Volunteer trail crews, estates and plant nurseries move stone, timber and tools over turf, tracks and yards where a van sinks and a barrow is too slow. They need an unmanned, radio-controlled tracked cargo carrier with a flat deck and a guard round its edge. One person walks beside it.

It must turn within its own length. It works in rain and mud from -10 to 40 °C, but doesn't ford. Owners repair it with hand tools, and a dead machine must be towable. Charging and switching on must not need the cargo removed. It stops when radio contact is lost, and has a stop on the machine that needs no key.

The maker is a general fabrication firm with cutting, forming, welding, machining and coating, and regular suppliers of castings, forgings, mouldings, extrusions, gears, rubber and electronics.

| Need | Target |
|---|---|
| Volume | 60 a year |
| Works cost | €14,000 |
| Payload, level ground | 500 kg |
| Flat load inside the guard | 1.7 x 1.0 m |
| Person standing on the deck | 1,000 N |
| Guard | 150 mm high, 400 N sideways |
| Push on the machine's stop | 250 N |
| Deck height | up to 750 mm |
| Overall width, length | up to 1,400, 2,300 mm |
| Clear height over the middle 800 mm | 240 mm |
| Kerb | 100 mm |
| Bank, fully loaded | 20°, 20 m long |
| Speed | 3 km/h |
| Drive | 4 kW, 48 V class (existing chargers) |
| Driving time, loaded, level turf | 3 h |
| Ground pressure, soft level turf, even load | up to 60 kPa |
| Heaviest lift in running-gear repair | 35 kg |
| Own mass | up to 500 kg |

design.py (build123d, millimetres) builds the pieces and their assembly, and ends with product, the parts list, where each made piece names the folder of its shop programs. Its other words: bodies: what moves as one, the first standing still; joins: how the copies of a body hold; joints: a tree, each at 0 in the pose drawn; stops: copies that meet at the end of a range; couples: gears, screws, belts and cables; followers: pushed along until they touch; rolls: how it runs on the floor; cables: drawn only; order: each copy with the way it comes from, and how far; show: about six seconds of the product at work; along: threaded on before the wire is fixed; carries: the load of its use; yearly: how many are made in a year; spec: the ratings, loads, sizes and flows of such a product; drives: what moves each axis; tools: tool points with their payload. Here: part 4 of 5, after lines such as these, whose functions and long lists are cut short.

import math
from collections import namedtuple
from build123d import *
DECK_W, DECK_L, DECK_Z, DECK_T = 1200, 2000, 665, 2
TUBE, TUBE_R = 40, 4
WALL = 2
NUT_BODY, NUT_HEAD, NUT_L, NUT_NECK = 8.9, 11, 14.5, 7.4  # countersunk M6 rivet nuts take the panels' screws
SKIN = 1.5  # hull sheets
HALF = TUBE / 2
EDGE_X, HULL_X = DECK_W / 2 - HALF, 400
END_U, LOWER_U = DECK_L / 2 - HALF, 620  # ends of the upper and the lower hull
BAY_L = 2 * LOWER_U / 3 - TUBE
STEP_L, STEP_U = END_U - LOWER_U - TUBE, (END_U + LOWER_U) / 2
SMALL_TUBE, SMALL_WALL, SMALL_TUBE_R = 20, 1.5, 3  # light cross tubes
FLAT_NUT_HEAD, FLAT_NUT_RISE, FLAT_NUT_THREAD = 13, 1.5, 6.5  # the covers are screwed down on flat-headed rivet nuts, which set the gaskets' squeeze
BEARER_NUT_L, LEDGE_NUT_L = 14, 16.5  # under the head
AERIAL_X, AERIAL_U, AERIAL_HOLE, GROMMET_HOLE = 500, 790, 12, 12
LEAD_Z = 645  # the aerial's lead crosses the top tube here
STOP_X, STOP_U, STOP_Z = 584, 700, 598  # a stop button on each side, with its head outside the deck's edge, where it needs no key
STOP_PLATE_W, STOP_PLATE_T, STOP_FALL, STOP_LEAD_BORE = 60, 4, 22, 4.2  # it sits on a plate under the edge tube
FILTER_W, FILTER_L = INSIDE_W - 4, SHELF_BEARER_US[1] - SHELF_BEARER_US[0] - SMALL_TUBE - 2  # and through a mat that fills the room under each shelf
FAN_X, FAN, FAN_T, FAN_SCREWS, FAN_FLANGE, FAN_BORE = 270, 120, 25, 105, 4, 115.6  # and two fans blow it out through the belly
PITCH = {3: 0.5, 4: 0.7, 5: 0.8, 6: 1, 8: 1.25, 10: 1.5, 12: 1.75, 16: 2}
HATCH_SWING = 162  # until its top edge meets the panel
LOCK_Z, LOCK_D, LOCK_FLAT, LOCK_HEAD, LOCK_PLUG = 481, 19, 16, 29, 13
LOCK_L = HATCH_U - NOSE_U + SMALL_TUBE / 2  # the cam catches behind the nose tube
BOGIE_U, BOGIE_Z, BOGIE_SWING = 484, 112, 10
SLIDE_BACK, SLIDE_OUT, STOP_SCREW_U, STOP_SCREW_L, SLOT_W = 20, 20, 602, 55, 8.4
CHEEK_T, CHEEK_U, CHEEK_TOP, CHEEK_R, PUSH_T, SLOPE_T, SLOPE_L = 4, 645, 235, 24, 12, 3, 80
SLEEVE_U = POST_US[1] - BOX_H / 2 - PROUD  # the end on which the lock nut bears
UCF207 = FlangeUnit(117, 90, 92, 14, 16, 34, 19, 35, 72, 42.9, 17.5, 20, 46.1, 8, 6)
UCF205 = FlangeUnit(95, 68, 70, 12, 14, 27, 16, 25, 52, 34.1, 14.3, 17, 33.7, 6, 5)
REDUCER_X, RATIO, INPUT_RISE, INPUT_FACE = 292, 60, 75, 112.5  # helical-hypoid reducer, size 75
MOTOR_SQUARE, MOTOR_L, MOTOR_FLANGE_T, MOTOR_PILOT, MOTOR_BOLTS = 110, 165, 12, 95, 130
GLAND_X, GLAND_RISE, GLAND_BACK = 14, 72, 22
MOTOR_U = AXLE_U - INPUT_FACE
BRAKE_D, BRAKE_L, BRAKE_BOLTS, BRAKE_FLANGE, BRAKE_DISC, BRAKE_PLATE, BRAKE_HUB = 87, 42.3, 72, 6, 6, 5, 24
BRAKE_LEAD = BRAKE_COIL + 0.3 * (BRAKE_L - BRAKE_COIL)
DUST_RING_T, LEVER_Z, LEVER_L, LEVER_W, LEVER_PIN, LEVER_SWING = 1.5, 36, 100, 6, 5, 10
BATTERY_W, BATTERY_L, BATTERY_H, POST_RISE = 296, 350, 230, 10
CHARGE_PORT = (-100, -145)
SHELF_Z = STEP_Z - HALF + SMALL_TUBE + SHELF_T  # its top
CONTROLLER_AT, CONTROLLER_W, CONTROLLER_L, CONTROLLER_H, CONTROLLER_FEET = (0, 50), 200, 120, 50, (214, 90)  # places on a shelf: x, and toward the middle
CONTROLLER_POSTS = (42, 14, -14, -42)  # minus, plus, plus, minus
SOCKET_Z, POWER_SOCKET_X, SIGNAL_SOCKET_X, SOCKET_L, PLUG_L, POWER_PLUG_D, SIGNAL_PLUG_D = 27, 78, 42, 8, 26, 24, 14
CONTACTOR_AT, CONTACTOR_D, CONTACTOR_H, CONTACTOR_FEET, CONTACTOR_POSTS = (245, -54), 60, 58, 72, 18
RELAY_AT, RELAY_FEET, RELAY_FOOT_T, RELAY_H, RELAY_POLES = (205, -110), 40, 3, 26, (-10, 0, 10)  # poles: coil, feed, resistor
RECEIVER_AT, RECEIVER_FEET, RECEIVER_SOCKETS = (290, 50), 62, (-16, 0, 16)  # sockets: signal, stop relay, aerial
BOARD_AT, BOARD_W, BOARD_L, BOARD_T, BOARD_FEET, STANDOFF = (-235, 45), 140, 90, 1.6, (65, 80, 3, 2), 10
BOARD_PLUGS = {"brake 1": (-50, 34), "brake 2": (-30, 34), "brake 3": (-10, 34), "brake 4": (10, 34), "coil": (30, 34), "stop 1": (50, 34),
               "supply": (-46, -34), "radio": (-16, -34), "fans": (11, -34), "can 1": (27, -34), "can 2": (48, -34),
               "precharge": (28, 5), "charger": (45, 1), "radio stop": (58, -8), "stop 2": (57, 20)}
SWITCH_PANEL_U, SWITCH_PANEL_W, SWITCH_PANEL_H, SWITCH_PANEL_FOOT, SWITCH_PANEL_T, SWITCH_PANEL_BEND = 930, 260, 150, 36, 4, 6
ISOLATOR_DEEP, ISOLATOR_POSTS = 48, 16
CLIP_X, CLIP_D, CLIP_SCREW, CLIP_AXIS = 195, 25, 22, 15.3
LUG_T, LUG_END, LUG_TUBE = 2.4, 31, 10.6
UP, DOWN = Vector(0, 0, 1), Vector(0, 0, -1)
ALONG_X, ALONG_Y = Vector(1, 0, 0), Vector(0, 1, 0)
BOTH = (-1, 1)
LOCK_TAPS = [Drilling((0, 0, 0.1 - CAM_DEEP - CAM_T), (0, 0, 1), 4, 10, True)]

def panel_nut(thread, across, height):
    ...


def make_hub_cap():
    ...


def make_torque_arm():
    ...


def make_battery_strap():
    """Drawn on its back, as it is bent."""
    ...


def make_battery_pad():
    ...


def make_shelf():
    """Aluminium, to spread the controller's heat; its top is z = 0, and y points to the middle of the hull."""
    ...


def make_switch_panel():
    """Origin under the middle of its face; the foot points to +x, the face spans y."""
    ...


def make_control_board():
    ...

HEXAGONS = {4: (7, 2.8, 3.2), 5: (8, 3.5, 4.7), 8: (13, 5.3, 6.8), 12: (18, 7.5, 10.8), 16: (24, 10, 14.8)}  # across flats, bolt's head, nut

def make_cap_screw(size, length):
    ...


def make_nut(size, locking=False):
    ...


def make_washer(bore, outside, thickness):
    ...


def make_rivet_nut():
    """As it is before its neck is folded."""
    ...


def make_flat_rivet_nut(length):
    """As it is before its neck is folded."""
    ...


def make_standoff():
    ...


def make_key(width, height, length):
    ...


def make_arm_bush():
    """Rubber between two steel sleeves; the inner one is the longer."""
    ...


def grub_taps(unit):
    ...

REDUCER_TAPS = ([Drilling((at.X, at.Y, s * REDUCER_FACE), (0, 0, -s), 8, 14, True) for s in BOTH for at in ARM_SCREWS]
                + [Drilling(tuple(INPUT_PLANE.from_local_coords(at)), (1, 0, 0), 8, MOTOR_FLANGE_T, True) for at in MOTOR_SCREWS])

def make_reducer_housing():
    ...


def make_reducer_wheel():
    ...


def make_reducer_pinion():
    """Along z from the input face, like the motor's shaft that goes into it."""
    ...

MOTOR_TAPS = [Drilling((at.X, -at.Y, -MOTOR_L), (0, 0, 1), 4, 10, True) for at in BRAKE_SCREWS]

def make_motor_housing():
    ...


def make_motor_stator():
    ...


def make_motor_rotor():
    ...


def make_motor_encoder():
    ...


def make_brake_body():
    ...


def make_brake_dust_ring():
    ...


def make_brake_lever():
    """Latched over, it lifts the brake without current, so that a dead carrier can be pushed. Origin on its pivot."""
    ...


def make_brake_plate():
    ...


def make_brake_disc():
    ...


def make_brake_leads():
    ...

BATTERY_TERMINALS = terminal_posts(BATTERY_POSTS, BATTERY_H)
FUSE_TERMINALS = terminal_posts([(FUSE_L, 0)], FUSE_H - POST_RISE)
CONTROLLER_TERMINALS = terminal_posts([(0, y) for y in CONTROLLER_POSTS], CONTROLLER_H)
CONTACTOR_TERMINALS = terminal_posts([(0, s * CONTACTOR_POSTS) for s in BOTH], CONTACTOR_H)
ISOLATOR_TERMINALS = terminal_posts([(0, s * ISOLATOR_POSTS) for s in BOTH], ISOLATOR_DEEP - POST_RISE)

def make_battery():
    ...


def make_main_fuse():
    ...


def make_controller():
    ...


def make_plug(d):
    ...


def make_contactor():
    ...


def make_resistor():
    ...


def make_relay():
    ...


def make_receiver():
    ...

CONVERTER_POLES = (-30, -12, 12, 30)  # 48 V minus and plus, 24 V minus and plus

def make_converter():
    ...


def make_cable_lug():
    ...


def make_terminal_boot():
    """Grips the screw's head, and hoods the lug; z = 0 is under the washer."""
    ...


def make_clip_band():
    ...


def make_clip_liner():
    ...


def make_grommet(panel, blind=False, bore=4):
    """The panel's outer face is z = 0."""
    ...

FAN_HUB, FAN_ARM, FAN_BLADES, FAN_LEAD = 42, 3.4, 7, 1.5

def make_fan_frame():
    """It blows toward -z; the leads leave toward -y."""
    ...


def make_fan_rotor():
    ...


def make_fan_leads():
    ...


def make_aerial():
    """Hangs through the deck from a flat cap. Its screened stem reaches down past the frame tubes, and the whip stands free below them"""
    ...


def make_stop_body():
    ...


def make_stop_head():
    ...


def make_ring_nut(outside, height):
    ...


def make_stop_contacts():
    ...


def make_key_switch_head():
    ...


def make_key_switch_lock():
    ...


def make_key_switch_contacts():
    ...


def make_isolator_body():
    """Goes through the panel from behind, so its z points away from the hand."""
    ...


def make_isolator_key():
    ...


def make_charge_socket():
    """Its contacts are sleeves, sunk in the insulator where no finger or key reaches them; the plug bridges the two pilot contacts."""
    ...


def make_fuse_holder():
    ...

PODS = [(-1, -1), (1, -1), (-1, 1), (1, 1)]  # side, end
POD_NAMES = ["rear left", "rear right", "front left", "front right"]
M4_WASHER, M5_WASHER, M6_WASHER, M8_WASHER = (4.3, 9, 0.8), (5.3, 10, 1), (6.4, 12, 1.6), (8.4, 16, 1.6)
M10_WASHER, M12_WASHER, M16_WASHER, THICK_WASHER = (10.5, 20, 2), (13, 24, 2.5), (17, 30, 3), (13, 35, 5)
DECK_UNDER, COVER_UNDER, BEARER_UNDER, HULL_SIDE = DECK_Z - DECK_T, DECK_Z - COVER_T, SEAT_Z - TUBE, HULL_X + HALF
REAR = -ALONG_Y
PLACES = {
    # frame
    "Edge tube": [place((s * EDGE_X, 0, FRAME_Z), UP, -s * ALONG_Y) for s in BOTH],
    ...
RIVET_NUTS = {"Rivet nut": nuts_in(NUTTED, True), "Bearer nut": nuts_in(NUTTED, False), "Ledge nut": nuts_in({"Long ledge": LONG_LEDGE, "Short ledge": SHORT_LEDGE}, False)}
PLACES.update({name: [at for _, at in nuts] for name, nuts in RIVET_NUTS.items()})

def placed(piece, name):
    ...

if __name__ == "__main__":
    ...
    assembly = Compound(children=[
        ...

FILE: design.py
        *placed(make_hub_cap(), "Hub cap"),  # Hub cap
        *placed(make_cap_screw(8, 20), "Sprocket screw"),  # Sprocket screw
        *placed(make_reducer_housing(), "Reducer housing"),  # Reducer housing
        *placed(make_reducer_wheel(), "Reducer wheel"),  # Reducer wheel
        *placed(make_reducer_pinion(), "Reducer pinion"),  # Reducer pinion
        *placed(make_torque_arm(), "Torque arm"),  # Torque arm
        *placed(make_cap_screw(8, 16), "Torque arm screw"),  # Torque arm screw
        *placed(make_arm_bush(), "Arm bush"),  # Arm bush
        *placed(make_washer(*M10_WASHER), "Arm washer"),  # Arm washer
        *placed(make_cap_screw(10, 45), "Arm pin screw"),  # Arm pin screw
        *placed(make_motor_housing(), "Motor housing"),  # Motor housing
        *placed(make_motor_stator(), "Motor stator"),  # Motor stator
        *placed(make_motor_rotor(), "Motor rotor"),  # Motor rotor
        *placed(make_motor_encoder(), "Motor encoder"),  # Motor encoder
        *placed(make_key(6, 6, 32), "Motor key"),  # Motor key
        *placed(make_key(5, 5, 16), "Brake key"),  # Brake key
        *placed(make_cap_screw(8, 25), "Motor screw"),  # Motor screw
        *placed(make_brake_body(), "Brake body"),  # Brake body
        *placed(make_brake_plate(), "Brake plate"),  # Brake plate
        *placed(make_brake_disc(), "Brake disc"),  # Brake disc
        *placed(make_brake_leads(), "Brake leads"),  # Brake leads
        *placed(make_brake_dust_ring(), "Brake dust ring"),  # Brake dust ring
        *placed(make_brake_lever(), "Brake lever"),  # Brake lever
        *placed(make_cap_screw(4, 50), "Brake screw"),  # Brake screw
        *placed(make_battery(), "Battery"),  # Battery
        *placed(make_battery_strap(), "Battery strap"),  # Battery strap
        *placed(make_battery_pad(), "Battery pad"),  # Battery pad
        *placed(make_cap_screw(6, 12), "Strap screw"),  # Strap screw
        *placed(make_main_fuse(), "Main fuse"),  # Main fuse
        *placed(make_cable_lug(), "Cable lug"),  # Cable lug
        *placed(make_washer(*M8_WASHER), "Terminal washer"),  # Terminal washer
        *placed(make_cap_screw(8, 16), "Terminal screw"),  # Terminal screw
        *placed(make_terminal_boot(), "Terminal boot"),  # Terminal boot
        *placed(make_shelf(), "Shelf"),  # Shelf
        *placed(make_cap_screw(6, 20), "Shelf screw"),  # Shelf screw
        *placed(make_controller(), "Motor controller"),  # Motor controller
        *placed(make_cap_screw(5, 10), "Controller screw"),  # Controller screw
        *placed(make_plug(POWER_PLUG_D), "Power plug"),  # Power plug
        *placed(make_plug(SIGNAL_PLUG_D), "Signal plug"),  # Signal plug
        *placed(make_contactor(), "Contactor"),  # Contactor
        *placed(make_cap_screw(5, 10), "Contactor screw"),  # Contactor screw
        *placed(make_resistor(), "Precharge resistor"),  # Precharge resistor
        *placed(make_cap_screw(3, 8), "Resistor screw"),  # Resistor screw
        *placed(make_relay(), "Precharge relay"),  # Precharge relay
        *placed(make_receiver(), "Radio receiver"),  # Radio receiver
        *placed(make_converter(), "Converter"),  # Converter
        *placed(make_cap_screw(4, 8), "Module screw"),  # Module screw
        *placed(make_standoff(), "Standoff"),  # Standoff
        *placed(make_control_board(), "Control board"),  # Control board
        *placed(make_cap_screw(3, 6), "Board screw"),  # Board screw
        *placed(make_switch_panel(), "Switch panel"),  # Switch panel
        *placed(make_washer(*M5_WASHER), "Switch panel washer"),  # Switch panel washer
        *placed(make_cap_screw(5, 10), "Switch panel screw"),  # Switch panel screw
        *placed(make_stop_body(), "Stop button body"),  # Stop button body
        *placed(make_stop_head(), "Stop button head"),  # Stop button head
        *placed(make_ring_nut(29, 6), "Stop button nut"),  # Stop button nut
        *placed(make_stop_contacts(), "Stop button contacts"),  # Stop button contacts
        *placed(make_key_switch_head(), "Key switch head"),  # Key switch head
        *placed(make_key_switch_lock(), "Key switch lock"),  # Key switch lock
        *placed(make_ring_nut(28.6, 5), "Key switch nut"),  # Key switch nut
        *placed(make_key_switch_contacts(), "Key switch contacts"),  # Key switch contacts
        *placed(make_isolator_body(), "Isolator body"),  # Isolator body
        *placed(make_isolator_key(), "Isolator key"),  # Isolator key
        *placed(make_ring_nut(30, 6), "Isolator nut"),  # Isolator nut
        *placed(make_charge_socket(), "Charge socket"),  # Charge socket
        *placed(panel_nut(20, 23, 2), "Charge socket nut"),  # Charge socket nut
        *placed(make_fuse_holder(), "Fuse holder"),  # Fuse holder
        *placed(panel_nut(12, 15, 3), "Fuse holder nut"),  # Fuse holder nut
        *placed(make_clip_band(), "Cable clip band"),  # Cable clip band
        *placed(make_clip_liner(), "Cable clip liner"),  # Cable clip liner
        *placed(make_cap_screw(6, 16), "Clip screw"),  # Clip screw
        *placed(make_aerial(), "Aerial"),  # Aerial
        *placed(panel_nut(AERIAL_HOLE, 17, 4), "Aerial nut"),  # Aerial nut
        *placed(make_grommet(WALL), "Grommet"),  # Grommet
        *placed(make_grommet(WALL, blind=True), "Tube plug"),  # Tube plug
        *placed(make_grommet(SKIN, bore=STOP_LEAD_BORE / 2), "Stop grommet"),  # Stop grommet
        *placed(make_fan_frame(), "Fan frame"),  # Fan frame
        *placed(make_fan_rotor(), "Fan rotor"),  # Fan rotor
        *placed(make_fan_leads(), "Fan leads"),  # Fan leads
        *placed(make_nut(4, locking=True), "Fan nut"),  # Fan nut
        *placed(make_cap_screw(4, 12), "Fan screw"),  # Fan screw
        *placed(make_rivet_nut(), "Rivet nut"),  # Rivet nut
        *placed(make_flat_rivet_nut(BEARER_NUT_L), "Bearer nut"),  # Bearer nut
        *placed(make_flat_rivet_nut(LEDGE_NUT_L), "Ledge nut"),  # Ledge nut
    ])


# ================================================================ product: pieces
TAN, BLACK, ZINC, BLACKED = "#d3bd8d paint", "black paint", "zinc steel", "blackened steel"
STEEL, STRONG, SHEET = "mild steel S235", "structural steel S355", "steel DC01"


def made(material, finish, *names, **more):
    return {name: {"folder": name.lower().replace(" ", "_"), "material": material, "finish": finish, **more} for name in names}


def standard(size, finish, *names):
    return {name: {"bought": size, "finish": finish} for name in names}


def part(bought, material, finish, grams, **more):
    return {"bought": bought, "material": material, "finish": finish, "grams": grams, **more}


def taps(holes):
    return [{"male": False, "d": h.d, "pitch": PITCH[h.d], "from": list(h.at), "to": list(Vector(h.at) + Vector(h.along) * h.depth)} for h in holes]


def thread(male, d, pitch, z0, z1):
    return {"male": male, "d": d, "pitch": pitch, "from": [0, 0, z0], "to": [0, 0, z1]}


PIANO_HINGE = "weld-on continuous torque hinge 32 x 240, 1 mm steel, friction 1.5 N m"
CAM_LOCK = "cam lock 19 x 27.5, quarter turn, keyed"
OUTER_UNIT, INNER_UNIT = "four-bolt flange ball bearing UCF207, sealed, bore 35", "four-bolt flange ball bearing UCF205, sealed, bore 25"
REDUCER = "helical-hypoid reducer, size 75, 60:1, 350 N m, hollow shaft 28, input 19 with a 110 square flange"
MOTOR = "brushless motor 48 V 1 kW, 3000 rpm, 3.2 N m, 110 flange, with encoder and tail shaft"
BRAKE = "spring-applied brake size 06 with the 6 N m holding springs, 24 V, bore 14, 87 x 42.3, flange, dust ring and lockable hand release"
STOP_BUTTON, KEY_SWITCH = "mushroom emergency stop switch 22 mm, latching, 10 A NC, potted contacts with a moulded two-core lead, IP67", "key switch 22 mm, off-on, 10 A"
ISOLATOR_SWITCH, CHARGE_SOCKET = "battery isolator switch 60 V 200 A, M8 terminals", "touch-proof charge socket, 20 mm panel, 2 power and 2 pilot sleeves, 60 V 20 A"
FUSE_HOLDER, AERIAL = "panel fuse holder 5 x 20 with 10 A fuse", "through-panel quarter-wave whip aerial 433 MHz, M12"
AXIAL_FAN = "axial fan 120 x 120 x 25, 24 V, 135 m3/h, potted, IP68"
IDLER_BALL_BEARING = "double-row angular contact ball bearing 3204-2RS, 20 x 47 x 20.6, sealed"
P_CLIP = "rubber-lined cable clip 25 mm with long tab, M6"

PIECES = {
    **made(STEEL, TAN, "Edge tube", "End tube", "Top tube", "Inner bearer", "Outer bearer", "Outrigger", "Corner post", "Hull post", "Step tube", "Long keel", "Short keel",
           "Sill", "Cross tube", "Long ledge", "Short ledge", "Bay ledge", "Battery stop", "Bearing plate", "Rail foot", "Stop bracket", "Towing eye",
           "Carrier beam", "Carrier knee", "Carrier post", "Carrier cap", "Idler boss", "Screw sleeve", "Pivot lug", "Slide tube", "Slider cheek", "Push block", "Slider cover"),
    **made(STRONG, TAN, "Pod beam", "Axle plate", "Hanger plate", "Pod spacer", "End rail", "Side rail", "Rail post", "Crush sleeve"),
    **made(SHEET, TAN, "Tube cap", "Pod beam cap", "Side sheet", "Belly sheet", "Deck sheet", "Battery tray", "Hatch panel", "Plain panel",
           "Lower panel", "Step sheet", "Hatch"),
    **made("aluminium 6061-T6", TAN, "Middle cover", "End cover"),
    **made("aluminium 6061-T6", "black anodised", "Idler hub", "Roller cup"),
    **made(STEEL, ZINC, "Reducer spacer"),
    **made(SHEET, BLACK, "Battery strap"),
    **made(STEEL, BLACK, "Sprocket web", "Hub cap", "Torque arm"),
    **made("wear steel 450 HB", BLACK, "Sprocket ring"),
    **made("cast steel", BLACK, "Rocker"),
    **made("steel C45", BLACKED, "Sprocket hub"),
    **made("steel C45", ZINC, "Idler axle", "Roller axle", "Axle collar"),
    **made("alloy steel 42CrMo4", BLACKED, "Drive axle"),  # both from bar that is sold toughened
    **made("alloy steel 42CrMo4", ZINC, "Pivot pin"),
    **made("PA6", "black plastic", "Large idler", "Small idler", "Roller"),
    **made("aluminium 5052-H32", "aluminium", "Shelf"),
    **made("aluminium 5052-H32", BLACK, "Switch panel"),
    **made("foam", "black foam", "Hatch gasket", "Cover gasket", "Middle gasket", "Battery pad"),
    **made("rubber", "black rubber", "Bearer pad"),
    **made("FR4", "green plastic", "Control board"),
    **standard("ISO4762 M6x16", BLACKED, "Step screw", "Clip screw"),
    **standard("ISO4762 M6x12", BLACKED, "Strap screw"),
    **standard("ISO4762 M6x20", BLACKED, "Panel screw", "Lower panel screw", "Shelf screw"),
    **standard("ISO10642 M6x25", BLACKED, "Cover screw"),
    **standard("ISO4026 M8x8", BLACKED, "Outer bearing set screw"),
    **standard("ISO4026 M6x6", BLACKED, "Inner bearing set screw"),
    **standard("ISO7089 M6", ZINC, "Panel washer", "Lower panel washer"),
    **standard("ISO4762 M5x60", BLACKED, "Rail screw"),
    **standard("ISO7040 M5", BLACKED, "Rail nut"),
    **standard("ISO10511 M4", ZINC, "Fan nut"),
    **standard("ISO4032 M8", TAN, "Stop nut"),
    **standard("ISO4762 M8x20", BLACKED, "Sprocket screw"),
    **standard("ISO10642 M8x25", BLACKED, "Roller screw"),
    **standard("ISO4026 M8x12", BLACKED, "Pivot set screw"),
    **standard("CLINCH M6", ZINC, "Tray nut"),
    **standard("ISO7089 M4", ZINC, "Cam washer"),
    **standard("ISO7089 M5", ZINC, "Switch panel washer"),
    **standard("ISO7089 M10", ZINC, "Arm washer"),
    **standard("ISO7089 M12", ZINC, "Pivot washer", "Outer bearing washer"),
    **standard("ISO7089 M16", ZINC, "Pod washer"),
    **standard("ISO4017 M8x55", ZINC, "Stop screw"),
    **standard("ISO4017 M12x30", ZINC, "Axle bolt"),
    **standard("ISO4017 M12x40", ZINC, "Outer bearing bolt"),
    **standard("ISO4017 M12x150", BLACKED, "Tension screw"),
    **standard("ISO4017 M16x150", ZINC, "Pod bolt"),
    **standard("ISO4032 M12", ZINC, "Tension nut"),
    **standard("ISO7040 M12", ZINC, "Idler nut", "Pivot nut", "Outer bearing nut"),
    **standard("ISO7040 M16", ZINC, "Pod nut"),
    **standard("ISO4762 M3x6", ZINC, "Board screw"),
    **standard("ISO4762 M3x8", ZINC, "Resistor screw"),
    **standard("ISO4762 M4x8", ZINC, "Cam screw", "Module screw"),
    **standard("ISO4762 M4x50", ZINC, "Brake screw"),
    **standard("ISO4762 M4x12", ZINC, "Fan screw"),
    **standard("ISO4762 M5x10", ZINC, "Controller screw", "Contactor screw", "Switch panel screw"),
    **standard("ISO7089 M8", ZINC, "Terminal washer"),
    **standard("ISO4762 M8x16", ZINC, "Torque arm screw", "Terminal screw"),
    **standard("ISO4762 M8x25", ZINC, "Motor screw"),
    **standard("ISO4762 M10x25", ZINC, "Inner bearing screw"),
    **standard("ISO4762 M10x45", ZINC, "Arm pin screw"),
    **standard("BEARING 6004", "steel", "Roller bearing inner ring", "Roller bearing outer ring"),
    "Track": part("endless rubber track belt 148 x 60 x 31, aramid cords", "rubber", "black rubber", 7500, flexible=True),
    "Hinge fixed leaf": part(PIANO_HINGE, "steel", TAN, 45),
    "Hinge moving leaf": part(PIANO_HINGE, "steel", TAN, 36),
    "Hatch bumper": part("push-in rubber buffer, 6 long, for a 4.5 mm hole", "rubber", "black rubber", 0.15),
    "Lock barrel": part(CAM_LOCK, "zinc", "chrome", 35, threads=[thread(True, LOCK_D, 1, -SKIN, -LOCK_L)]),
    "Lock plug": part(CAM_LOCK, "zinc", "chrome", 26, threads=taps(LOCK_TAPS)),
    "Lock nut": part("cam lock nut M19 x 1", "steel", ZINC, 3, threads=[thread(False, LOCK_D, 1, 0, 3)]),
    "Lock cam": part("lock cam 35 x 16 x 2 with lead-in wings, square 7", "steel", ZINC, 14),
    "Filter mat": part(f"washable filter mat, open foam, {FILTER_W:.0f} x {FILTER_L} x {SMALL_TUBE}", "foam", "dark grey foam", 90),
    "Idler bearing inner ring": part(IDLER_BALL_BEARING, "steel", "steel", 50),
    "Idler bearing outer ring": part(IDLER_BALL_BEARING, "steel", "steel", 110),
    "Idler circlip": part("bore circlip DIN 472 47 x 1.75, groove 49.5 x 1.85", "spring steel", BLACKED, 6.5, flexible=True),
    "Pivot bush": part("flanged plain bush 18 x 20 x 17, flange 26, plastic", "acetal (POM)", "dark grey plastic", 1.79),
    "Outer bearing housing": part(OUTER_UNIT, "cast iron", BLACK, 1020),
    "Outer bearing outer ring": part(OUTER_UNIT, "steel", "steel", 264),
    "Outer bearing inner ring": part(OUTER_UNIT, "steel", "steel", 216, threads=taps(grub_taps(UCF207))),
    "Inner bearing housing": part(INNER_UNIT, "cast iron", BLACK, 640),
    "Inner bearing outer ring": part(INNER_UNIT, "steel", "steel", 105),
    "Inner bearing inner ring": part(INNER_UNIT, "steel", "steel", 86, threads=taps(grub_taps(UCF205))),
    "Reducer key": part("parallel key DIN6885 A 8 x 7 x 100, steel C45", "steel C45", "steel", 43.1),
    "Hub key": part("parallel key DIN6885 A 8 x 7 x 36, steel C45", "steel C45", "steel", 15),
    "Motor key": part("parallel key DIN6885 A 6 x 6 x 32, steel C45", "steel C45", "steel", 8.7),
    "Brake key": part("parallel key DIN6885 A 5 x 5 x 16, steel C45", "steel C45", "steel", 2.9),
    "Axle washer": part("thick hardened washer DIN 6340 M12, 35 x 5", "steel", BLACKED, 32.5),
    "Reducer housing": part(REDUCER, "aluminium A380", "#3f6ea5 paint", 4900, threads=taps(REDUCER_TAPS)),
    "Reducer wheel": part(REDUCER, "steel", "steel", 3100),
    "Reducer pinion": part(REDUCER, "steel", "steel", 1000),
    "Arm bush": part("bonded rubber-steel bush 10 x 24 x 32", "steel", BLACKED, 45),
    "Motor housing": part(MOTOR, "aluminium 6063-T6", BLACK, 1300, threads=taps(MOTOR_TAPS)),
    "Motor stator": part(MOTOR, "electrical steel M400-50A", "copper", 2200),
    "Motor rotor": part(MOTOR, "steel", "steel", 1450),
    "Motor encoder": part(MOTOR, "PBT-GF30", "black plastic", 50),
    "Brake body": part(BRAKE, "steel", ZINC, 876),
    "Brake plate": part(BRAKE, "steel", "steel", 207),
    "Brake disc": part(BRAKE, "steel", "dark grey plastic", 80),
    "Brake leads": part(BRAKE, "PVC", "black plastic", 0.31),
    "Brake dust ring": part(BRAKE, "rubber", "black rubber", 8.6),
    "Brake lever": part(BRAKE, "steel", ZINC, 42),
    "Battery": part("LiFePO4 battery pack 51.2 V 80 Ah, 240 A for 30 s, with protection board (BMS), thermistor and fused charge port", "ABS", "dark grey plastic", 34000, threads=taps(BATTERY_TERMINALS[1])),
    "Main fuse": part("battery terminal fuse 70 V 200 A with holder, M8", "copper", "black plastic", 70, threads=taps(FUSE_TERMINALS[1])),
    "Cable lug": part("bare ring terminal 35 mm2, M8", "copper", "tin", 11.1),
    "Terminal boot": part("rubber terminal boot for an M8 lug", "rubber", "black rubber", 3.6),
    "Motor controller": part("two-channel brushless motor controller 48 V, 2 x 60 A, CAN, separate 24 V logic supply", "aluminium 6063-T6", "black anodised aluminium", 1400, threads=taps(CONTROLLER_TERMINALS[1])),
    "Power plug": part("keyed motor plug, 3 poles, 60 A", "PA6-GF30", "orange plastic", 25),
    "Signal plug": part("keyed signal plug M12, 8 poles", "PA6-GF30", "black plastic", 8),
    "Contactor": part("DC contactor 72 V 200 A, coil 24 V 6 W", "PA6-GF30", "black plastic", 430, threads=taps(CONTACTOR_TERMINALS[1])),
    "Precharge resistor": part("aluminium-housed resistor 150 ohm 25 W", "aluminium 6063-T6", "gold", 14),
    "Precharge relay": part("sealed relay with mounting feet, coil 24 V 1 W, contact 60 V DC 5 A, normally open", "PA6-GF30", "black plastic", 35),
    "Radio receiver": part("radio control receiver 433 MHz, 5 V, serial output, with its own failsafe stop relay 8 A", "ABS", "black plastic", 40),
    "Converter": part("DC converter 48 V to 24 V, 10 A", "aluminium A380", "aluminium", 320),
    "Standoff": part("brass board spacer M3 x 10, male and female", "brass C360", "brass", 2.23, threads=[thread(True, 3, 0.5, -0.75, -6), thread(False, 3, 0.5, STANDOFF, 4)]),
    "Stop button body": part(STOP_BUTTON, "PA6", "black plastic", 14, threads=[thread(True, 22, 1.5, -13, -0.5)]),
    "Stop button head": part(STOP_BUTTON, "PA6", "red plastic", 14),
    "Stop button nut": part(STOP_BUTTON, "PA6", "black plastic", 4, threads=[thread(False, 22, 1.5, 0, 6)]),
    "Stop button contacts": part(STOP_BUTTON, "PA6", "black plastic", 28),
    "Key switch head": part(KEY_SWITCH, "PA6", "black plastic", 12, threads=[thread(True, 22, 1.5, -2, -16)]),
    "Key switch lock": part(KEY_SWITCH, "brass C360", "chrome", 24),
    "Key switch nut": part(KEY_SWITCH, "PA6", "black plastic", 3, threads=[thread(False, 22, 1.5, 0, 5)]),
    "Key switch contacts": part(KEY_SWITCH, "PA6", "black plastic", 20),
    "Isolator body": part(ISOLATOR_SWITCH, "PA6-GF30", "black plastic", 160, threads=[thread(True, 22, 1.5, 0, SWITCH_PANEL_T - 14), *taps(ISOLATOR_TERMINALS[1])]),
    "Isolator key": part(ISOLATOR_SWITCH, "PA6-GF30", "red plastic", 12),
    "Isolator nut": part("ring nut M22 x 1.5", "PA6-GF30", "black plastic", 4, threads=[thread(False, 22, 1.5, 0, 6)]),
    "Charge socket": part(CHARGE_SOCKET, "zinc", "chrome", 22, threads=[thread(True, 20, 1, -SWITCH_PANEL_T, 11)]),
    "Charge socket nut": part("panel nut M20 x 1", "brass C360", "chrome", 2.5, threads=[thread(False, 20, 1, 0, 2)]),
    "Fuse holder": part(FUSE_HOLDER, "PA6", "black plastic", 8, threads=[thread(True, 12, 1, 0, -12)]),
    "Fuse holder nut": part("panel nut M12 x 1", "PA6", "black plastic", 0.5, threads=[thread(False, 12, 1, 0, 3)]),
    "Cable clip band": part(P_CLIP, "steel", ZINC, 15.7),
    "Cable clip liner": part(P_CLIP, "rubber EPDM", "black rubber", 3.4, flexible=True),
    "Aerial": part(AERIAL, "ABS", "black plastic", 13, threads=[thread(True, AERIAL_HOLE, 1, 0, -10)]),
    "Aerial nut": part("panel nut M12 x 1, brass", "brass C360", "brass", 4, threads=[thread(False, AERIAL_HOLE, 1, 0, 4)]),
    "Grommet": part("rubber grommet for a 12 mm hole, 12 x 8, 2 mm panel", "rubber", "black rubber", 0.95, flexible=True),
    "Tube plug": part("blind rubber grommet for a 12 mm hole, 2 mm panel", "rubber", "black rubber", 1, flexible=True),
    "Stop grommet": part("rubber grommet for a 12 mm hole and a 4 mm lead, 1.5 mm panel", "rubber", "black rubber", 1.15, flexible=True),
    "Cover plug": part("rubber blanking plug for a 9 mm hole, 4 mm panel", "rubber", "black rubber", 0.35, flexible=True),
    "Fan frame": part(AXIAL_FAN, "PBT-GF30", "black plastic", 101.5),
    "Fan rotor": part(AXIAL_FAN, "PBT-GF30", "dark grey plastic", 70),
    "Fan leads": part(AXIAL_FAN, "PVC", "black plastic", 0.18),
    "Bearer nut": part("blind rivet nut M6, flat head, sheet 0.5-3, steel", "steel", ZINC, 4.28, threads=[thread(False, 6, 1, FLAT_NUT_THREAD - BEARER_NUT_L, -BEARER_NUT_L)]),
    "Ledge nut": part("blind rivet nut M6, flat head, sheet 3-5.5, steel", "steel", ZINC, 4.7, threads=[thread(False, 6, 1, FLAT_NUT_THREAD - LEDGE_NUT_L, -LEDGE_NUT_L)]),
    "Rivet nut": part("countersunk blind rivet nut M6, grip 1.5 to 3.5", "steel", ZINC, 3.6, threads=[thread(False, 6, 1, -NUT_NECK, -NUT_L)]),
}


# ================================================================ product: bodies and joints
def copies(*pieces, share=(0, 1)):
    """The copies of these pieces; with share = (k, n), the k-th of n equal lots of them."""
    k, n = share
    return [f"{piece}-{i + 1}" for piece in pieces for i in range(len(PLACES[piece]))[k * len(PLACES[piece]) // n:(k + 1) * len(PLACES[piece]) // n]]


def one(piece, k=0):
    return f"{piece}-{k + 1}"


def plane_of(copy):
    piece, number = copy.rsplit("-", 1)
    return Plane(PLACES[piece][int(number) - 1])


def point(copy, *local):
    return plane_of(copy).from_local_coords(local)


def numbers(vector):
    return [round(v, 3) + 0 for v in vector]


def joined(how, piece, *others):
    """Each copy of the piece to the nearest copies of each of the others."""
    joins = []
    for copy in copies(piece):
        for other in others:
            far = {mate: (plane_of(mate).origin - plane_of(copy).origin).length for mate in copies(other)}
            joins += [[copy, mate, how] for mate in far if far[mate] < min(far.values()) + 1]
    return joins


def paired(how, piece, mates):
    """The copies of the piece, in equal lots, to these copies in turn."""
    return [[copy, mate, how] for k, mate in enumerate(mates) for copy in copies(piece, share=(k, len(mates)))]


def hinge(name, on, copy, axis=(-1, 0, 0), **more):
    return {"name": name, "type": "hinge", "on": on, "moves": name, "at": numbers(plane_of(copy).origin), "axis": list(axis), **more}


IDLER_HALVES = [one(f"{size} idler", 2 * k + face) for k in range(4) for size in ("Large", "Small") for face in (0, 1)]
BODIES = {
    "frame": ["Belly sheet-1"],
    "hatch": copies("Hatch", "Hinge moving leaf", "Hatch gasket", "Hatch bumper", "Lock barrel", "Lock nut"),
    "lock": copies("Lock plug", "Lock cam", "Cam washer", "Cam screw"),
    "left stop button": ["Stop button head-1"],
    "right stop button": ["Stop button head-2"],
    "key switch": ["Key switch lock-1"],
    "isolator": ["Isolator key-1"],
    "left fan": ["Fan rotor-1"],
    "right fan": ["Fan rotor-2"],
}
JOINTS = [
    hinge("hatch", "frame", "Hinge fixed leaf-1", range=[0, HATCH_SWING], after={"lock": 90}, holds_by=["Hinge moving leaf-1", "Hinge fixed leaf-1"]),
    hinge("lock", "hatch", "Lock plug-1", REAR, range=[0, 90], holds_by=["Lock plug-1", "Lock barrel-1"]),
    *[{"name": f"{side} stop button", "type": "slide", "on": "frame", "moves": f"{side} stop button", "at": numbers(point(one("Stop button head", k), 0, 0, 0)), "axis": [-s, 0, 0], "range": [0, 5],
       "holds_by": [one("Stop button head", k), one("Stop button body", k)]} for k, (side, s) in enumerate(zip(("left", "right"), BOTH))],
    hinge("key switch", "frame", "Key switch lock-1", REAR, range=[-90, 0], holds_by=["Key switch lock-1", "Key switch head-1"]),
    hinge("isolator", "frame", "Isolator key-1", REAR, range=[0, 90], holds_by=["Isolator key-1", "Isolator body-1"]),  # this and the key switch are off at 0
    hinge("left fan", "frame", "Fan rotor-1", UP),
    hinge("right fan", "frame", "Fan rotor-2", UP),
]
STOPS = [{"joint": "hatch", "at": HATCH_SWING, "between": ["Hatch-1", "Hatch panel-1"]}]
COUPLES, FOLLOWERS, DRIVES = [], [], []
UNSCREWED = CHEEK_U - SLEEVE_U + HEXAGONS[12][2] + PITCH[12]  # a tension screw that is backed off so far leaves its sleeve and its lock nut
for k, (pod, (s, e)) in enumerate(zip(POD_NAMES, PODS)):
    own = {"share": (k, 4)}
    drive, rotor, release, bogie, slider, screw = (f"{pod} {what}" for what in ("sprocket", "rotor", "brake release", "bogie", "tensioner", "tension screw"))
    BODIES[drive] = copies("Drive axle", "Reducer key", "Reducer spacer", "Hub key", "Sprocket hub", "Axle washer", "Axle bolt", "Sprocket ring", "Sprocket web", "Hub cap", "Sprocket screw",
                           "Reducer wheel", "Outer bearing inner ring", "Inner bearing inner ring", "Outer bearing set screw", "Inner bearing set screw", **own)
    BODIES[rotor] = copies("Motor rotor", "Motor key", "Brake key", "Reducer pinion", "Brake disc", **own)
    BODIES[release] = [one("Brake lever", k)]
    BODIES[bogie] = copies("Rocker", "Pivot bush", "Roller axle", "Roller bearing inner ring", "Roller screw", **own)
    BODIES[slider] = copies("Slide tube", "Slider cheek", "Push block", "Slider cover", **own) + copies("Idler boss", "Idler axle", "Idler bearing inner ring", "Axle collar", "Idler nut", share=(2 * k + 1, 8))
    BODIES[screw] = [one("Tension screw", k)]
    JOINTS += [
        hinge(drive, "frame", one("Sprocket ring", k)),
        hinge(rotor, "frame", one("Motor rotor", k), e * ALONG_Y),
        hinge(release, "frame", one("Brake lever", k), e * ALONG_X, range=[0, LEVER_SWING], holds_by=[one("Brake lever", k), one("Brake body", k)]),
        hinge(bogie, "frame", one("Pivot pin", k), range=[-BOGIE_SWING, BOGIE_SWING], holds_by="load"),
        {"name": slider, "type": "slide", "on": "frame", "moves": slider, "at": numbers(point(one("Slide tube", k), 0, 0, 0)), "axis": [0, e, 0], "range": [-SLIDE_BACK, SLIDE_OUT]},
        {"name": screw, "type": "screw", "on": "frame", "moves": screw, "at": numbers(point(one("Screw sleeve", k), 0, 0, 0)), "axis": [0, e, 0], "pitch": PITCH[12],
         "range": [round(360 * travel / PITCH[12]) for travel in (-UNSCREWED, SLIDE_OUT)], "comes_out": True,
         "holds_by": [one("Tension screw", k), one("Tension nut", k)]},
    ]
    STOPS += [{"joint": bogie, "at": way * BOGIE_SWING, "between": [one("Rocker", 2 * k), one("Carrier beam", k)]} for way in BOTH]
    STOPS += [{"joint": slider, "at": travel, "between": [one("Slide tube", k), one("Stop screw", k)]} for travel in (-SLIDE_BACK, SLIDE_OUT)]
    FOLLOWERS.append({"joint": slider, "between": [one("Push block", k), one("Tension screw", k)], "toward": -1})  # it is the track's pull that keeps it on the screw, not a spring
    COUPLES.append({"follows": rotor, "drive": drive, "ratio": RATIO * e, "between": [one("Reducer pinion", k), one("Reducer wheel", k)], "unit": True})
    DRIVES.append({"joint": drive, "by": [one("Motor stator", k), one("Motor rotor", k)], "rated": 175, "peak": 350, "speed": 300, "brake": True})  # 3.2 N m x 60 x 0.92
    wheels = [(f"{pod} {size} idler, {face} half", on, IDLER_HALVES[4 * k + n], copies("Idler hub", "Idler bearing outer ring", "Idler circlip", share=(4 * k + n, 16)))
              for n, (size, on, face) in enumerate((size, on, face) for size, on in (("large", "frame"), ("small", slider)) for face in ("outer", "inner"))]
    wheels += [(f"{pod} roller {n + 1}", bogie, one("Roller", 2 * k + n), copies("Roller cup", "Roller bearing outer ring", share=(2 * k + n, 8))) for n in (0, 1)]
    for name, on, wheel, rings in wheels:
        BODIES[name] = [wheel, *rings]
        JOINTS.append(hinge(name, on, wheel))
        COUPLES.append({"follows": name, "drive": drive, "between": [wheel, one("Sprocket ring", k)], "belt": one("Track", k)})

# Every screw of the pods, drives and body that has no lock nut goes in with threadlocker, which is not listed as a join
JOINS = [
    *joined("weld", "Pod beam", "Belly sheet", "Hanger plate", "Bearing plate", "Short keel"),
    *[[cap, one("Pod beam", 2 * (k // 4) + k % 2), "weld"] for k, cap in enumerate(copies("Pod beam cap"))],
    *joined("weld", "Long keel", "Belly sheet"),
    *[[keel, beam, "weld"] for keel in copies("Long keel") for beam in copies("Pod beam")[::2]],
    *joined("weld", "Short keel", "Belly sheet", "Axle plate"),
    *joined("weld", "Hull post", "Belly sheet", "Sill", "Step tube", "Top tube"),
    *paired("weld", "Hull post", copies("Pod beam")[1::2]),
    *joined("weld", "Corner post", "Step tube", "End tube"),
    *[[tube, post, "weld"] for end in (0, 1) for tube, posts_met in [(t, "Step tube") for t in copies("Cross tube")[2 * end:2 * end + 2]] + [(one("Cross tube", 4 + end), "Corner post")]
      for post in copies(posts_met, share=(end, 2))],
    *joined("weld", "Top tube", "End tube", "Inner bearer", "Outer bearer", "Axle plate", "Deck sheet"),
    *joined("weld", "Outrigger", "Top tube", "Edge tube"),
    *joined("weld", "Edge tube", "End tube", "Tube cap", "Deck sheet"),
    *joined("weld", "End tube", "Deck sheet"),
    *[[ledge, tube, "weld"] for tubes, ledges in (("Outer bearer", copies("Long ledge")[::2]), ("End tube", copies("Long ledge")[1::2])) for tube, ledge in zip(copies(tubes), ledges)],
    *joined("weld", "Short ledge", "Top tube"),
    *joined("weld", "Bay ledge", "Top tube"),
    *[[ledge, bearer, "weld"] for ledge in copies("Bay ledge") for bearer in copies("Inner bearer", "Outer bearer") if abs(plane_of(ledge).origin.Y - plane_of(bearer).origin.Y) < BAY_L],
    *joined("weld", "Side sheet", "Top tube", "Hull post", "Step tube", "Corner post", "Axle plate"),
    *joined("weld", "Stop bracket", "Edge tube"),
    *joined("weld", "Towing eye", "End tube"),
    *[[copy, one("Edge tube", at.X > 0) if abs(at.X) > EDGE_X - HALF else one("End tube", at.Y > 0), "weld"] for copy in copies("Crush sleeve") for at in [plane_of(copy).origin]],
    *joined("weld", "Battery tray", "Pod beam", "Battery stop"),
    *joined("press", "Tray nut", "Battery tray"),
    *paired("weld", "Rail post", copies("End rail", "Side rail")),
    *[[foot, rail_copy, "weld"] for k, rail_copy in enumerate(copies("End rail", "Side rail")) for foot in copies("Rail foot", share=(k, 4))[:2]],
    *joined("weld", "Rail post", "Rail foot"),
    ["Hinge fixed leaf-1", "Hatch panel-1", "weld"],
    ["Hinge moving leaf-1", "Hatch-1", "weld"],
    ["Hatch gasket-1", "Hatch-1", "glue"],
    *joined("glue", "Cover gasket", "Long ledge"),
    *joined("glue", "Middle gasket", "Outer bearer"),
    *joined("glue", "Bearer pad", "Inner bearer"),
    *joined("snap", "Cover plug", "Middle cover"),
    *paired("rests", "Filter mat", copies("Step sheet")),
    *paired("snap", "Grommet", ["Top tube-2"]),
    ["Tube plug-1", "Top tube-1", "snap"],
    *joined("snap", "Stop grommet", "Side sheet"),
    *joined("snap", "Hatch bumper", "Hatch"),
    *paired("weld", "Carrier post", copies("Carrier beam")),
    *paired("weld", "Carrier knee", copies("Carrier beam")),
    *paired("weld", "Pivot lug", copies("Carrier beam")),
    *paired("weld", "Stop nut", copies("Carrier beam")),
    *paired("weld", "Pod spacer", copies("Carrier post")),
    *paired("weld", "Carrier cap", [c for k in range(4) for c in copies("Carrier knee", "Carrier post", share=(k, 4))]),
    *paired("weld", "Screw sleeve", copies("Carrier post")[1::2]),
    *paired("weld", "Carrier knee", copies("Idler boss")[::2]),
    *paired("weld", "Slider cheek", copies("Idler boss")[1::2]),
    *paired("weld", "Slider cheek", copies("Slide tube")),
    *paired("weld", "Slider cheek", copies("Push block")),
    *paired("weld", "Slider cheek", copies("Slider cover")),
    *paired("weld", "Push block", copies("Slide tube")),
    *paired("press", "Idler hub", IDLER_HALVES),
    *paired("press", "Idler bearing outer ring", copies("Idler hub")),
    *paired("snap", "Idler circlip", copies("Idler hub")),
    *paired("press", "Roller cup", copies("Roller")),
    *paired("press", "Roller bearing outer ring", copies("Roller cup")),
    *paired("press", "Pivot bush", copies("Rocker")),
    *paired("weld", "Sprocket ring", copies("Sprocket web")),
    *paired("press", "Arm bush", copies("Torque arm")),
    *paired("glue", "Battery pad", copies("Battery strap")),
    *paired("press", "Terminal boot", copies("Terminal screw")),
    *paired("press", "Power plug", copies("Motor controller")),  # these plugs are locked by their coupling rings
    *paired("press", "Signal plug", copies("Motor controller")),
    *[[nut, tube, "crimp"] for name, nuts in RIVET_NUTS.items() for nut, (tube, _) in zip(copies(name), nuts)],  # set by folding their necks, which are drawn straight
]


# ================================================================ product: order of assembly
def put(names, way=UP, travel=700):
    return [{"put": names, "from": numbers(way), "travel": travel}]


def fit(names, travel=40, way=1):
    """Each copy comes in along its own z; those that face the same way go in one step."""
    lots = {}
    for name in names:
        lots.setdefault(tuple(numbers(way * plane_of(name).z_dir)), []).append(name)
    return [step for axis, lot in lots.items() for step in put(lot, axis, travel)]


def singly(*pieces, travel=40):
    """Where there is no room to bring several in together."""
    return [step for copy in copies(*pieces) for step in fit([copy], travel)]


def in_turn(*pieces, travel=40, way=1, share=(0, 1)):
    return [step for piece in pieces for step in fit(copies(piece, share=share), travel, way)]


def lower(*pieces):
    return [step for piece in pieces for step in put(copies(piece))]


def group(name, first, *steps):
    return [{"group": name, "steps": [{"put": first}, *[step for lot in steps for step in lot]]}]


def wheel_steps(k, n):
    """An idler half takes its hub, bearing and circlip, and goes on its axle."""
    name, half = f"idler half {4 * k + n + 1}", IDLER_HALVES[4 * k + n]
    own, outward = {"share": (4 * k + n, 16)}, plane_of(half).z_dir
    return (group(name, [half], in_turn("Idler hub", **own), put(copies("Idler bearing inner ring", "Idler bearing outer ring", **own), -outward, 30), put(copies("Idler circlip", **own), -outward, 30))
            + put([f"@{name}"], outward, 80))


def roller_steps(j):
    bearings = [copies("Roller bearing inner ring", "Roller bearing outer ring", share=(2 * j + face, 16)) for face in (0, 1)]
    outward = plane_of(one("Roller", j)).z_dir
    return group(f"roller {j + 1}", [one("Roller", j)], in_turn("Roller cup", share=(j, 8)), put(bearings[1], -outward, 30), put([one("Roller axle", j)], outward, 130), put(bearings[0], outward, 30))


def pod_steps(k):
    (s, e), pod, own = PODS[k], POD_NAMES[k], {"share": (k, 4)}
    out, end = s * ALONG_X, e * ALONG_Y
    rockers = [step for face in (0, 1) for step in group(f"rocker {2 * k + face + 1}", [one("Rocker", 2 * k + face)], in_turn("Pivot bush", travel=25, share=(2 * k + face, 8)))]
    cheeks = copies("Slider cheek", **own)
    return [
        *rockers, *roller_steps(2 * k), *roller_steps(2 * k + 1),
        *group(f"{pod} bogie", [f"@rocker {2 * k + 2}"], [{"put": [f"@roller {2 * k + 1}", f"@roller {2 * k + 2}"], "path": [[s, 0, 0], [0, 0, -100]]}],
               [{"put": [f"@rocker {2 * k + 1}"], "path": [[s, 0, 0], [0, 0, 100]]}], in_turn("Roller screw", **own)),
        *group(f"{pod} slider", [one("Slide tube", k)], put([one("Push block", k)], UP, 80), put(cheeks[:1], -ALONG_X, 30), put(cheeks[1:], ALONG_X, 30),
               put([one("Idler boss", 2 * k + 1)], out, 90), in_turn("Slider cover", travel=90, **own)),
        *group(f"{pod} sprocket", [one("Sprocket ring", k)], in_turn("Sprocket web", **own)),
        *group(f"{pod} pod", [one("Carrier beam", k)], put([one("Carrier knee", k)], -end, 60), put(copies("Carrier post", **own), UP, 80), put(copies("Carrier cap", **own), UP, 100),
               put([one("Pivot lug", k)], DOWN, 60), put([one("Idler boss", 2 * k)], out, 90), put([one("Screw sleeve", k)], end, 110),
               put(copies("Pod spacer", **own), -out, 80), in_turn("Stop nut", **own), put([f"@{pod} slider"], end, 140), in_turn("Stop screw", travel=60, **own),
               [{"group": f"{pod} tension screw", "steps": [{"put": [one("Tension screw", k)]}, *put([one("Tension nut", k)], end, 130)]}], put([f"@{pod} tension screw"], -end, 120),
               put([f"@{pod} bogie"], DOWN, 130), put([one("Pivot pin", k)], out, 190), in_turn("Pivot set screw", travel=80, **own), in_turn("Pivot washer", "Pivot nut", **own),
               put(copies("Idler axle", **own), out, 180), *[wheel_steps(k, n) for n in range(4)], in_turn("Axle collar", "Idler nut", **own),
               put([f"@{pod} sprocket"], out, 150), [{"put": [one("Track", k)], "in_place": "wound"}]),  # the endless track goes on with the slider drawn back and the sprocket loose in its loop
    ]


def drive_steps(k):
    (s, e), pod, own = PODS[k], POD_NAMES[k], {"share": (k, 4)}
    out, end = s * ALONG_X, e * ALONG_Y
    return [
        *group(f"{pod} torque arm", [one("Torque arm", k)], in_turn("Arm bush", **own)),
        *group(f"{pod} reducer", copies("Reducer housing", "Reducer wheel", "Reducer pinion", **own), put([f"@{pod} torque arm"], -out, 50), in_turn("Torque arm screw", **own)),
        {"put": [f"@{pod} reducer"], "path": [[0, 0, 80], [-5 * s, -20 * e, 0], [0, 0, 350]]},
        *group(f"{pod} axle", [one("Drive axle", k)], in_turn("Reducer key", **own)),
        *put([f"@{pod} axle"], out, 450), *in_turn("Reducer spacer", travel=70, way=-1, **own),
        *fit(copies("Inner bearing housing", "Inner bearing outer ring", "Inner bearing inner ring", **own), 60), *in_turn("Inner bearing screw", **own),
        *group(f"{pod} motor", copies("Motor housing", "Motor stator", "Motor rotor", "Motor encoder", **own), in_turn("Motor key", "Brake key", travel=70, **own),
               put(copies("Brake body", "Brake plate", "Brake disc", "Brake leads", "Brake dust ring", "Brake lever", **own), -end, 60), in_turn("Brake screw", travel=60, **own)),
        {"put": [f"@{pod} motor"], "path": [[0, -180 * e, 0], [0, 0, 300]]},
    ]


def rail_steps(k):
    name, own = f"rail {k + 1}", {"share": (k, 4)}
    return group(name, [copies("End rail", "Side rail")[k]], put(copies("Rail post", **own), DOWN, 200), put(copies("Rail foot", **own), DOWN, 30)) + put([f"@{name}"], UP, 250)


def shelf_steps(k, *more):
    own = {"share": (k, 2)}
    return (group(f"shelf {k + 1}", [one("Shelf", k)], in_turn("Motor controller", "Controller screw", travel=80, **own), *more)
            + put([f"@shelf {k + 1}"], BOTH[k] * ALONG_Y, 380))


ORDER = [
    {"put": ["Belly sheet-1"]},
    *lower("Pod beam", "Long keel", "Short keel", "Hull post", "Sill", "Bearing plate", "Axle plate"),
    *group("tray", ["Battery tray-1"], in_turn("Tray nut")), *put(["@tray"]),
    *lower("Battery stop", "Step tube", "Corner post", "Cross tube", "Top tube", "End tube", "Inner bearer", "Outer bearer", "Long ledge", "Short ledge", "Bay ledge"),
    *put(["Side sheet-1"], -ALONG_X, 200), *put(["Side sheet-2"], ALONG_X, 200),
    *[step for k, s in enumerate(BOTH) for step in put(copies("Hanger plate")[k::2], s * ALONG_X, 200)],
    *lower("Outrigger", "Edge tube"), *put(copies("Stop bracket", "Towing eye"), DOWN, 60), *in_turn("Tube cap", "Pod beam cap"), *lower("Deck sheet"), *in_turn("Crush sleeve", travel=60),
    *singly("Rivet nut", travel=20), *in_turn("Bearer nut", "Ledge nut", travel=20),  # once the frame is coated
    *put(copies("Fan frame", "Fan rotor", "Fan leads"), UP, 450),
    *[step for nut in copies("Fan nut") for step in put([nut], math.copysign(1, plane_of(nut).origin.Y) * ALONG_Y, 20)], *in_turn("Fan screw", travel=20),
    *fit(copies("Outer bearing housing", "Outer bearing outer ring", "Outer bearing inner ring"), 200), *in_turn("Outer bearing bolt", travel=50),
    *singly("Outer bearing washer", "Outer bearing nut", travel=100),
    *[step for k in range(4) for step in drive_steps(k)],
    *in_turn("Arm washer", "Arm pin screw", travel=50), *singly("Motor screw", travel=250), *singly("Outer bearing set screw", "Inner bearing set screw", travel=60),
    *in_turn("Hub key"), *in_turn("Sprocket hub", "Axle washer", "Axle bolt", travel=120),
    *fit(copies("Pod washer")[:8]), *in_turn("Pod bolt", travel=160),
    *[step for k, (s, e) in enumerate(PODS) for step in pod_steps(k) + put([f"@{POD_NAMES[k]} pod"], s * ALONG_X, 220)],
    *fit(copies("Pod washer")[8:]), *in_turn("Pod nut"), *in_turn("Hub cap", "Sprocket screw", travel=80),
    *fit(copies("Stop button body", "Stop button head")), *in_turn("Stop button nut"), *in_turn("Stop button contacts", way=-1),
    *group("switch panel", ["Switch panel-1"],
           fit(copies("Key switch head", "Key switch lock")), in_turn("Key switch nut"), in_turn("Key switch contacts", way=-1),
           put(copies("Isolator body", "Isolator key"), -REAR, 60), in_turn("Isolator nut"), in_turn("Charge socket", way=-1), in_turn("Charge socket nut", "Fuse holder", "Fuse holder nut", travel=50)),
    *shelf_steps(0, in_turn("Contactor", "Contactor screw", "Precharge resistor", "Resistor screw", "Precharge relay", "Radio receiver", "Converter", "Module screw", "Standoff", "Control board", "Board screw", travel=80),
                 put(["@switch panel"], UP, 160), in_turn("Switch panel washer", "Switch panel screw", travel=160)),
    *shelf_steps(1), *in_turn("Shelf screw"), *singly("Power plug", "Signal plug", travel=120),
    *fit(copies("Cable clip band", "Cable clip liner")), *in_turn("Clip screw", "Grommet", "Tube plug", "Stop grommet", "Aerial", "Aerial nut"),
    *put(["Battery-1"], UP, 400),
    *[step for k in (0, 1) for step in group(f"strap {k + 1}", [one("Battery strap", k)], put([one("Battery pad", k)], DOWN, 220)) + put([f"@strap {k + 1}"], UP, 350)],
    *in_turn("Strap screw", "Main fuse", "Cable lug", "Terminal washer", "Terminal screw", "Terminal boot", travel=20),

    *[step for k in range(4) for step in rail_steps(k)], *singly("Rail screw", travel=70), *singly("Rail nut", travel=20),
    *[step for k in (0, 1) for step in group(f"step sheet {k + 1}", [one("Step sheet", k)], put([one("Filter mat", k)], UP, 30)) + put([f"@step sheet {k + 1}"], DOWN, 40)],
    *in_turn("Step screw", "Lower panel", "Lower panel washer", "Lower panel screw", "Plain panel", travel=20),
    *group("hatch panel", ["Hatch panel-1"], fit(copies("Hinge fixed leaf", "Hinge moving leaf")), in_turn("Hatch"),
           put(["Hatch gasket-1"], DOWN, 220), in_turn("Hatch bumper"),
           fit(copies("Lock barrel", "Lock plug")), in_turn("Lock nut", "Lock cam", "Cam washer", "Cam screw")),
    {"put": ["@hatch panel"], "path": [[0, 0, 12], [0, -60, 0]]},
    *in_turn("Panel washer", "Panel screw"),
    *lower("Cover gasket", "Middle gasket", "Bearer pad", "Middle cover", "End cover"), *in_turn("Cover screw", "Cover plug"),
]


# ================================================================ product: cables
def cable(d, colour, *corners):
    """A run through these corners, each rounded to a little over three diameters."""
    corners = [Vector(corner) for corner in corners]
    ways = [(b - a).normalized() for a, b in zip(corners, corners[1:])]
    through = [(corners[0], ways[0])]
    for corner, before, after in zip(corners[1:], ways, ways[1:]):
        reach = 3.25 * d * math.tan(math.radians(before.get_angle(after)) / 2)
        through += [(corner - before * reach, before), (corner + after * reach, after)]
    through.append((corners[-1], ways[-1]))
    return {"d": d, "finish": f"{colour} rubber", "through": [["frame", numbers(at), numbers(way)] for at, way in through]}


def at_z(spot, z):
    return Vector(spot.X, spot.Y, z)


def lug(k, lead=15):
    """Out of a lug's barrel."""
    return [point(one("Cable lug", k), LUG_END + run, 0, LUG_TUBE / 2) for run in (0, lead)]


def board_plug(name, z, off=0):
    """Up from a socket on the board."""
    x, y = BOARD_PLUGS[name]
    foot = point("Control board-1", x + off, y, BOARD_T)
    return [foot, at_z(foot, z)]


def loom(side, slot, y):
    """A point of the bundle that runs through the clips on that side."""
    return Vector(side * (CLIP_X + slot[0]), y, BEARER_UNDER - CLIP_AXIS + slot[1])


def controller_plug(end, x, lead):
    mouth = Vector(x, end * (STEP_U - CONTROLLER_AT[1] - CONTROLLER_L / 2 - PLUG_L), SHELF_Z + SOCKET_Z)
    return [mouth - end * lead * ALONG_Y, mouth]


def brake_lead(k, z):
    tip = point(one("Brake leads", k), 0, -BRAKE_D / 2 - 14.5, BRAKE_LEAD)
    return [at_z(tip, z), tip]


def motor_cable(k, d, gland, socket_x):
    """The cable from the outer gland turns in later; the signal cable passes over the power cable."""
    (s, e), start = PODS[k], point(one("Motor housing", k), gland, GLAND_RISE, -GLAND_BACK)
    turn = start + e * ALONG_Y * (120 if abs(start.X) > REDUCER_X else 80)
    over = [Vector(s * CLIP_X, turn.Y + 40 * e, start.Z + 25)] if d < POWER_D else []
    return cable(d, "orange" if d == POWER_D else "grey", start, turn, *over, *controller_plug(e, s * socket_x, 100 if d == POWER_D else 70))


def converter_pole(k, z):
    top = point("Converter-1", CONVERTER_POLES[k], 16, 40)
    return [top, at_z(top, z)]


def straight_out(copy, local, *leads):
    """Away from a control's terminal, toward the middle of the hull."""
    return [point(copy, *local) + ALONG_Y * lead for lead in (0, *leads)]


MAIN_D, POWER_D, SIGNAL_D, CHARGE_D, CAN_D, LEAD_D, WIRE_D = 11, 12, 6, 8, 5, 4, 2.6
TOP, LOW_IN, LOW_OUT, HIGH_IN, HIGH_OUT = (0, 6.5), (-5.6, -3.2), (5.6, -3.2), (-8.3, 4.8), (8.3, 4.8)  # places in a clip
BRAKE_U, LOOM_Z = MOTOR_U - MOTOR_L - BRAKE_LEAD, BEARER_UNDER - CLIP_AXIS
LUG_YS = [plane_of(copy).origin.Y for copy in copies("Cable lug")]
HIGH_Z, LOW_Z, GATHER_U = LOOM_Z + HIGH_IN[1], LOOM_Z + LOW_IN[1], LOWER_U + 45
LOAD_POST = point("Contactor-1", 9, CONTACTOR_POSTS, CONTACTOR_H + 5)
RESISTOR_TAGS = [point("Precharge resistor-1", 0, s * 24, 8) for s in BOTH]
RADIO_SOCKETS = [point("Radio receiver-1", x, 0, 22) for x in RECEIVER_SOCKETS]
RELAY_COIL, RELAY_IN, RELAY_OUT = (point("Precharge relay-1", x, 0, RELAY_H + 4) for x in RELAY_POLES)
STOP_LEADS = [point(copy, 0, 0, -45) for copy in copies("Stop button contacts")]
COIL_SOCKET = point("Contactor-1", 0, CONTACTOR_D / 2 + 6, 20)
LIVE_POST, MINUS_POST = point("Isolator body-1", 9, -ISOLATOR_POSTS, ISOLATOR_DEEP - 4), point("Motor controller-1", -9, CONTROLLER_POSTS[0], CONTROLLER_H + 5)
FUSE_IN, FUSE_OUT = straight_out("Fuse holder-1", (0, -3, -37), 30), straight_out("Fuse holder-1", (0, 3, -37), 48)
KEY_IN, KEY_OUT = straight_out("Key switch contacts-1", (0, 15, -43), 42), straight_out("Key switch contacts-1", (-WIRE_D / 2, -15, -43), 25)
RELAY_FEED = straight_out("Key switch contacts-1", (WIRE_D / 2, -15, -43), 25)
CHARGE_IN, CHARGE_OUT = straight_out("Charge socket-1", (2.5, 2.5, -15.5), 30), point("Battery-1", *CHARGE_PORT, BATTERY_H + POST_RISE)
PILOT = straight_out("Charge socket-1", (-2.5, -2.5, -15.5), 20)
AERIAL_END = point("Aerial-1", -4.4, 0, LEAD_Z - DECK_Z)
FAN_TIPS = [point(copy, 0, -FAN / 2 - 12, FAN_LEAD) for copy in copies("Fan leads")]

# Supply rails
#   48 V main: battery (51.2 V, 80 Ah, 240 A peak) - main fuse 200 A - isolator - contactor 200 A - both controllers; 35 mm2, and a minus lead to each.
#              The drives draw 92 A at their rating and 184 A at their peak.
#   48 V key:  isolator - fuse 10 A - key switch - converter; 1.5 mm2, back to the rear controller's minus post, under the screw of the battery's lead.
#              From the key switch, the precharge relay and its resistor charge the controllers' capacitors; the contactor closes once they report 90% of the battery's voltage.
#   24 V:      converter (10 A) - control board, which draws 4.3 A through its 6.3 A fuse for four brakes, two coils, two fans and the controllers' logic, and makes 5 V (0.5 A) for itself and the receiver.
#   24 V run:  24 V - the receiver's own stop relay - both stop buttons. It feeds the brakes, the contactor and the precharge relay, so any stop leaves the drives dead and braked without the board's program.
# Loads
#   Motors 1 to 4 (25 A, 50 A peak): a 60 A channel of their end's controller, by a 3 x 6 mm2 cable and a keyed plug.
#   Encoders 1 to 4: the same channel's signal socket, by a screened cable.
#   Brakes 1 to 4 (0.85 A), the contactor's coil (0.25 A) and the precharge relay's (0.04 A): a two-core lead each from the control board; low-side switches work the first five.
#   Stop buttons, under the deck's left and right edges: a two-core lead each to the board, whose copper joins them in series.
#   Fans 1 and 2 (0.16 A): in parallel on the board's fan socket, running whenever the key is on.
#   Receiver: the board's serial input, and a lead from its stop relay, which opens on the transmitter's stop or a lost signal; its aerial hangs under the deck.
#   Controllers: a four-core lead each from the board, with CAN and the 24 V for their logic.
#   Charge socket: the battery's charge port, behind its protection board. Its pilot pair goes to the board, which won't drive while a plug is in.
CABLES = [
    cable(MAIN_D, "red", *lug(9, 69.6), loom(1, LOW_OUT, -BRAKE_U), loom(1, LOW_OUT, -STEP_U), *lug(1, 109.6)[::-1]),
    cable(MAIN_D, "red", *lug(0, 30), *lug(2, 30)[::-1]),
    cable(MAIN_D, "red", *lug(3, 50), *lug(6, 60)[::-1]),
    cable(MAIN_D, "red", *lug(5, 40), loom(1, TOP, LUG_YS[5]), loom(1, TOP, LUG_YS[8]), *lug(8, 40)[::-1]),
    cable(MAIN_D, "black", *lug(10, 16), loom(1, LOW_IN, LUG_YS[10]), loom(1, LOW_IN, LUG_YS[4]), *lug(4, 40)[::-1]),
    cable(MAIN_D, "black", *lug(11, 16), loom(1, LOW_IN, LUG_YS[11]), loom(1, LOW_IN, LUG_YS[7]), *lug(7, 40)[::-1]),
    *[motor_cable(k, POWER_D, -GLAND_X, POWER_SOCKET_X) for k in range(4)],
    *[motor_cable(k, SIGNAL_D, GLAND_X, SIGNAL_SOCKET_X) for k in range(4)],
    cable(LEAD_D, "black", *board_plug("brake 1", HIGH_Z), loom(-1, HIGH_OUT, -GATHER_U), loom(-1, HIGH_OUT, -BRAKE_U), *brake_lead(0, HIGH_Z)),
    cable(LEAD_D, "black", *board_plug("brake 2", HIGH_Z + 33), at_z(loom(1, HIGH_OUT, -GATHER_U - 55), HIGH_Z + 33), loom(1, HIGH_OUT, -GATHER_U), loom(1, HIGH_OUT, -BRAKE_U), *brake_lead(1, HIGH_Z)),
    cable(LEAD_D, "black", *board_plug("brake 3", LOW_Z), loom(-1, LOW_OUT, -GATHER_U), loom(-1, LOW_OUT, BRAKE_U), *brake_lead(2, LOW_Z)),
    cable(LEAD_D, "black", *board_plug("brake 4", HIGH_Z + 25), at_z(loom(1, HIGH_IN, -GATHER_U - 55), HIGH_Z + 25), loom(1, HIGH_IN, -GATHER_U), loom(1, HIGH_IN, 0),
          at_z(loom(1, HIGH_IN, BRAKE_U), HIGH_Z + 25), *brake_lead(3, HIGH_Z + 25)),
    cable(LEAD_D, "black", *board_plug("coil", 505), (-140, -790, 490), (-125, -830, COIL_SOCKET.Z), (170, -830, COIL_SOCKET.Z), COIL_SOCKET + (-45, 30, 0), COIL_SOCKET + (0, 30, 0), COIL_SOCKET),
    cable(LEAD_D, "black", *board_plug("precharge", 505), (-150, -800, 490), (-135, -838, COIL_SOCKET.Z), (150, -838, COIL_SOCKET.Z), (175, -875, 510), at_z(RELAY_COIL, 510), RELAY_COIL),
    cable(LEAD_D, "yellow", *board_plug("stop 1", 524), (-230, -755, 524), (-310, -755, 524), (-380, -STOP_U, STOP_Z), STOP_LEADS[0]),
    cable(LEAD_D, "yellow", *board_plug("stop 2", 642), (340, -735, 642), (385, -STOP_U, STOP_Z), STOP_LEADS[1]),
    cable(CAN_D, "violet", *board_plug("can 1", 535), (-120, -680, 535), at_z(controller_plug(-1, 0, 65)[0], 535), *controller_plug(-1, 0, 65)),
    cable(CAN_D, "violet", *board_plug("can 2", LOOM_Z + TOP[1]), loom(-1, TOP, -GATHER_U - 55), loom(-1, TOP, GATHER_U), (0, GATHER_U, 550), at_z(controller_plug(1, 0, 65)[0], 540), *controller_plug(1, 0, 65)),
    cable(LEAD_D, "grey", RADIO_SOCKETS[0], at_z(RADIO_SOCKETS[0], 505), (150, -760, 505), (135, -820, SHELF_Z + 3), (-150, -820, SHELF_Z + 3), (-170, -812, 505), *board_plug("radio", 505)[::-1]),
    cable(LEAD_D, "yellow", RADIO_SOCKETS[1], at_z(RADIO_SOCKETS[1], 515), (140, -745, 515), (128, -815, SHELF_Z + 3), (-128, -815, SHELF_Z + 3), (-135, -750, 512), *board_plug("radio stop", 512)[::-1]),
    cable(3, "black", RADIO_SOCKETS[2], at_z(RADIO_SOCKETS[2], LEAD_Z), (HULL_X - 2 * TUBE, -AERIAL_U, LEAD_Z), AERIAL_END),
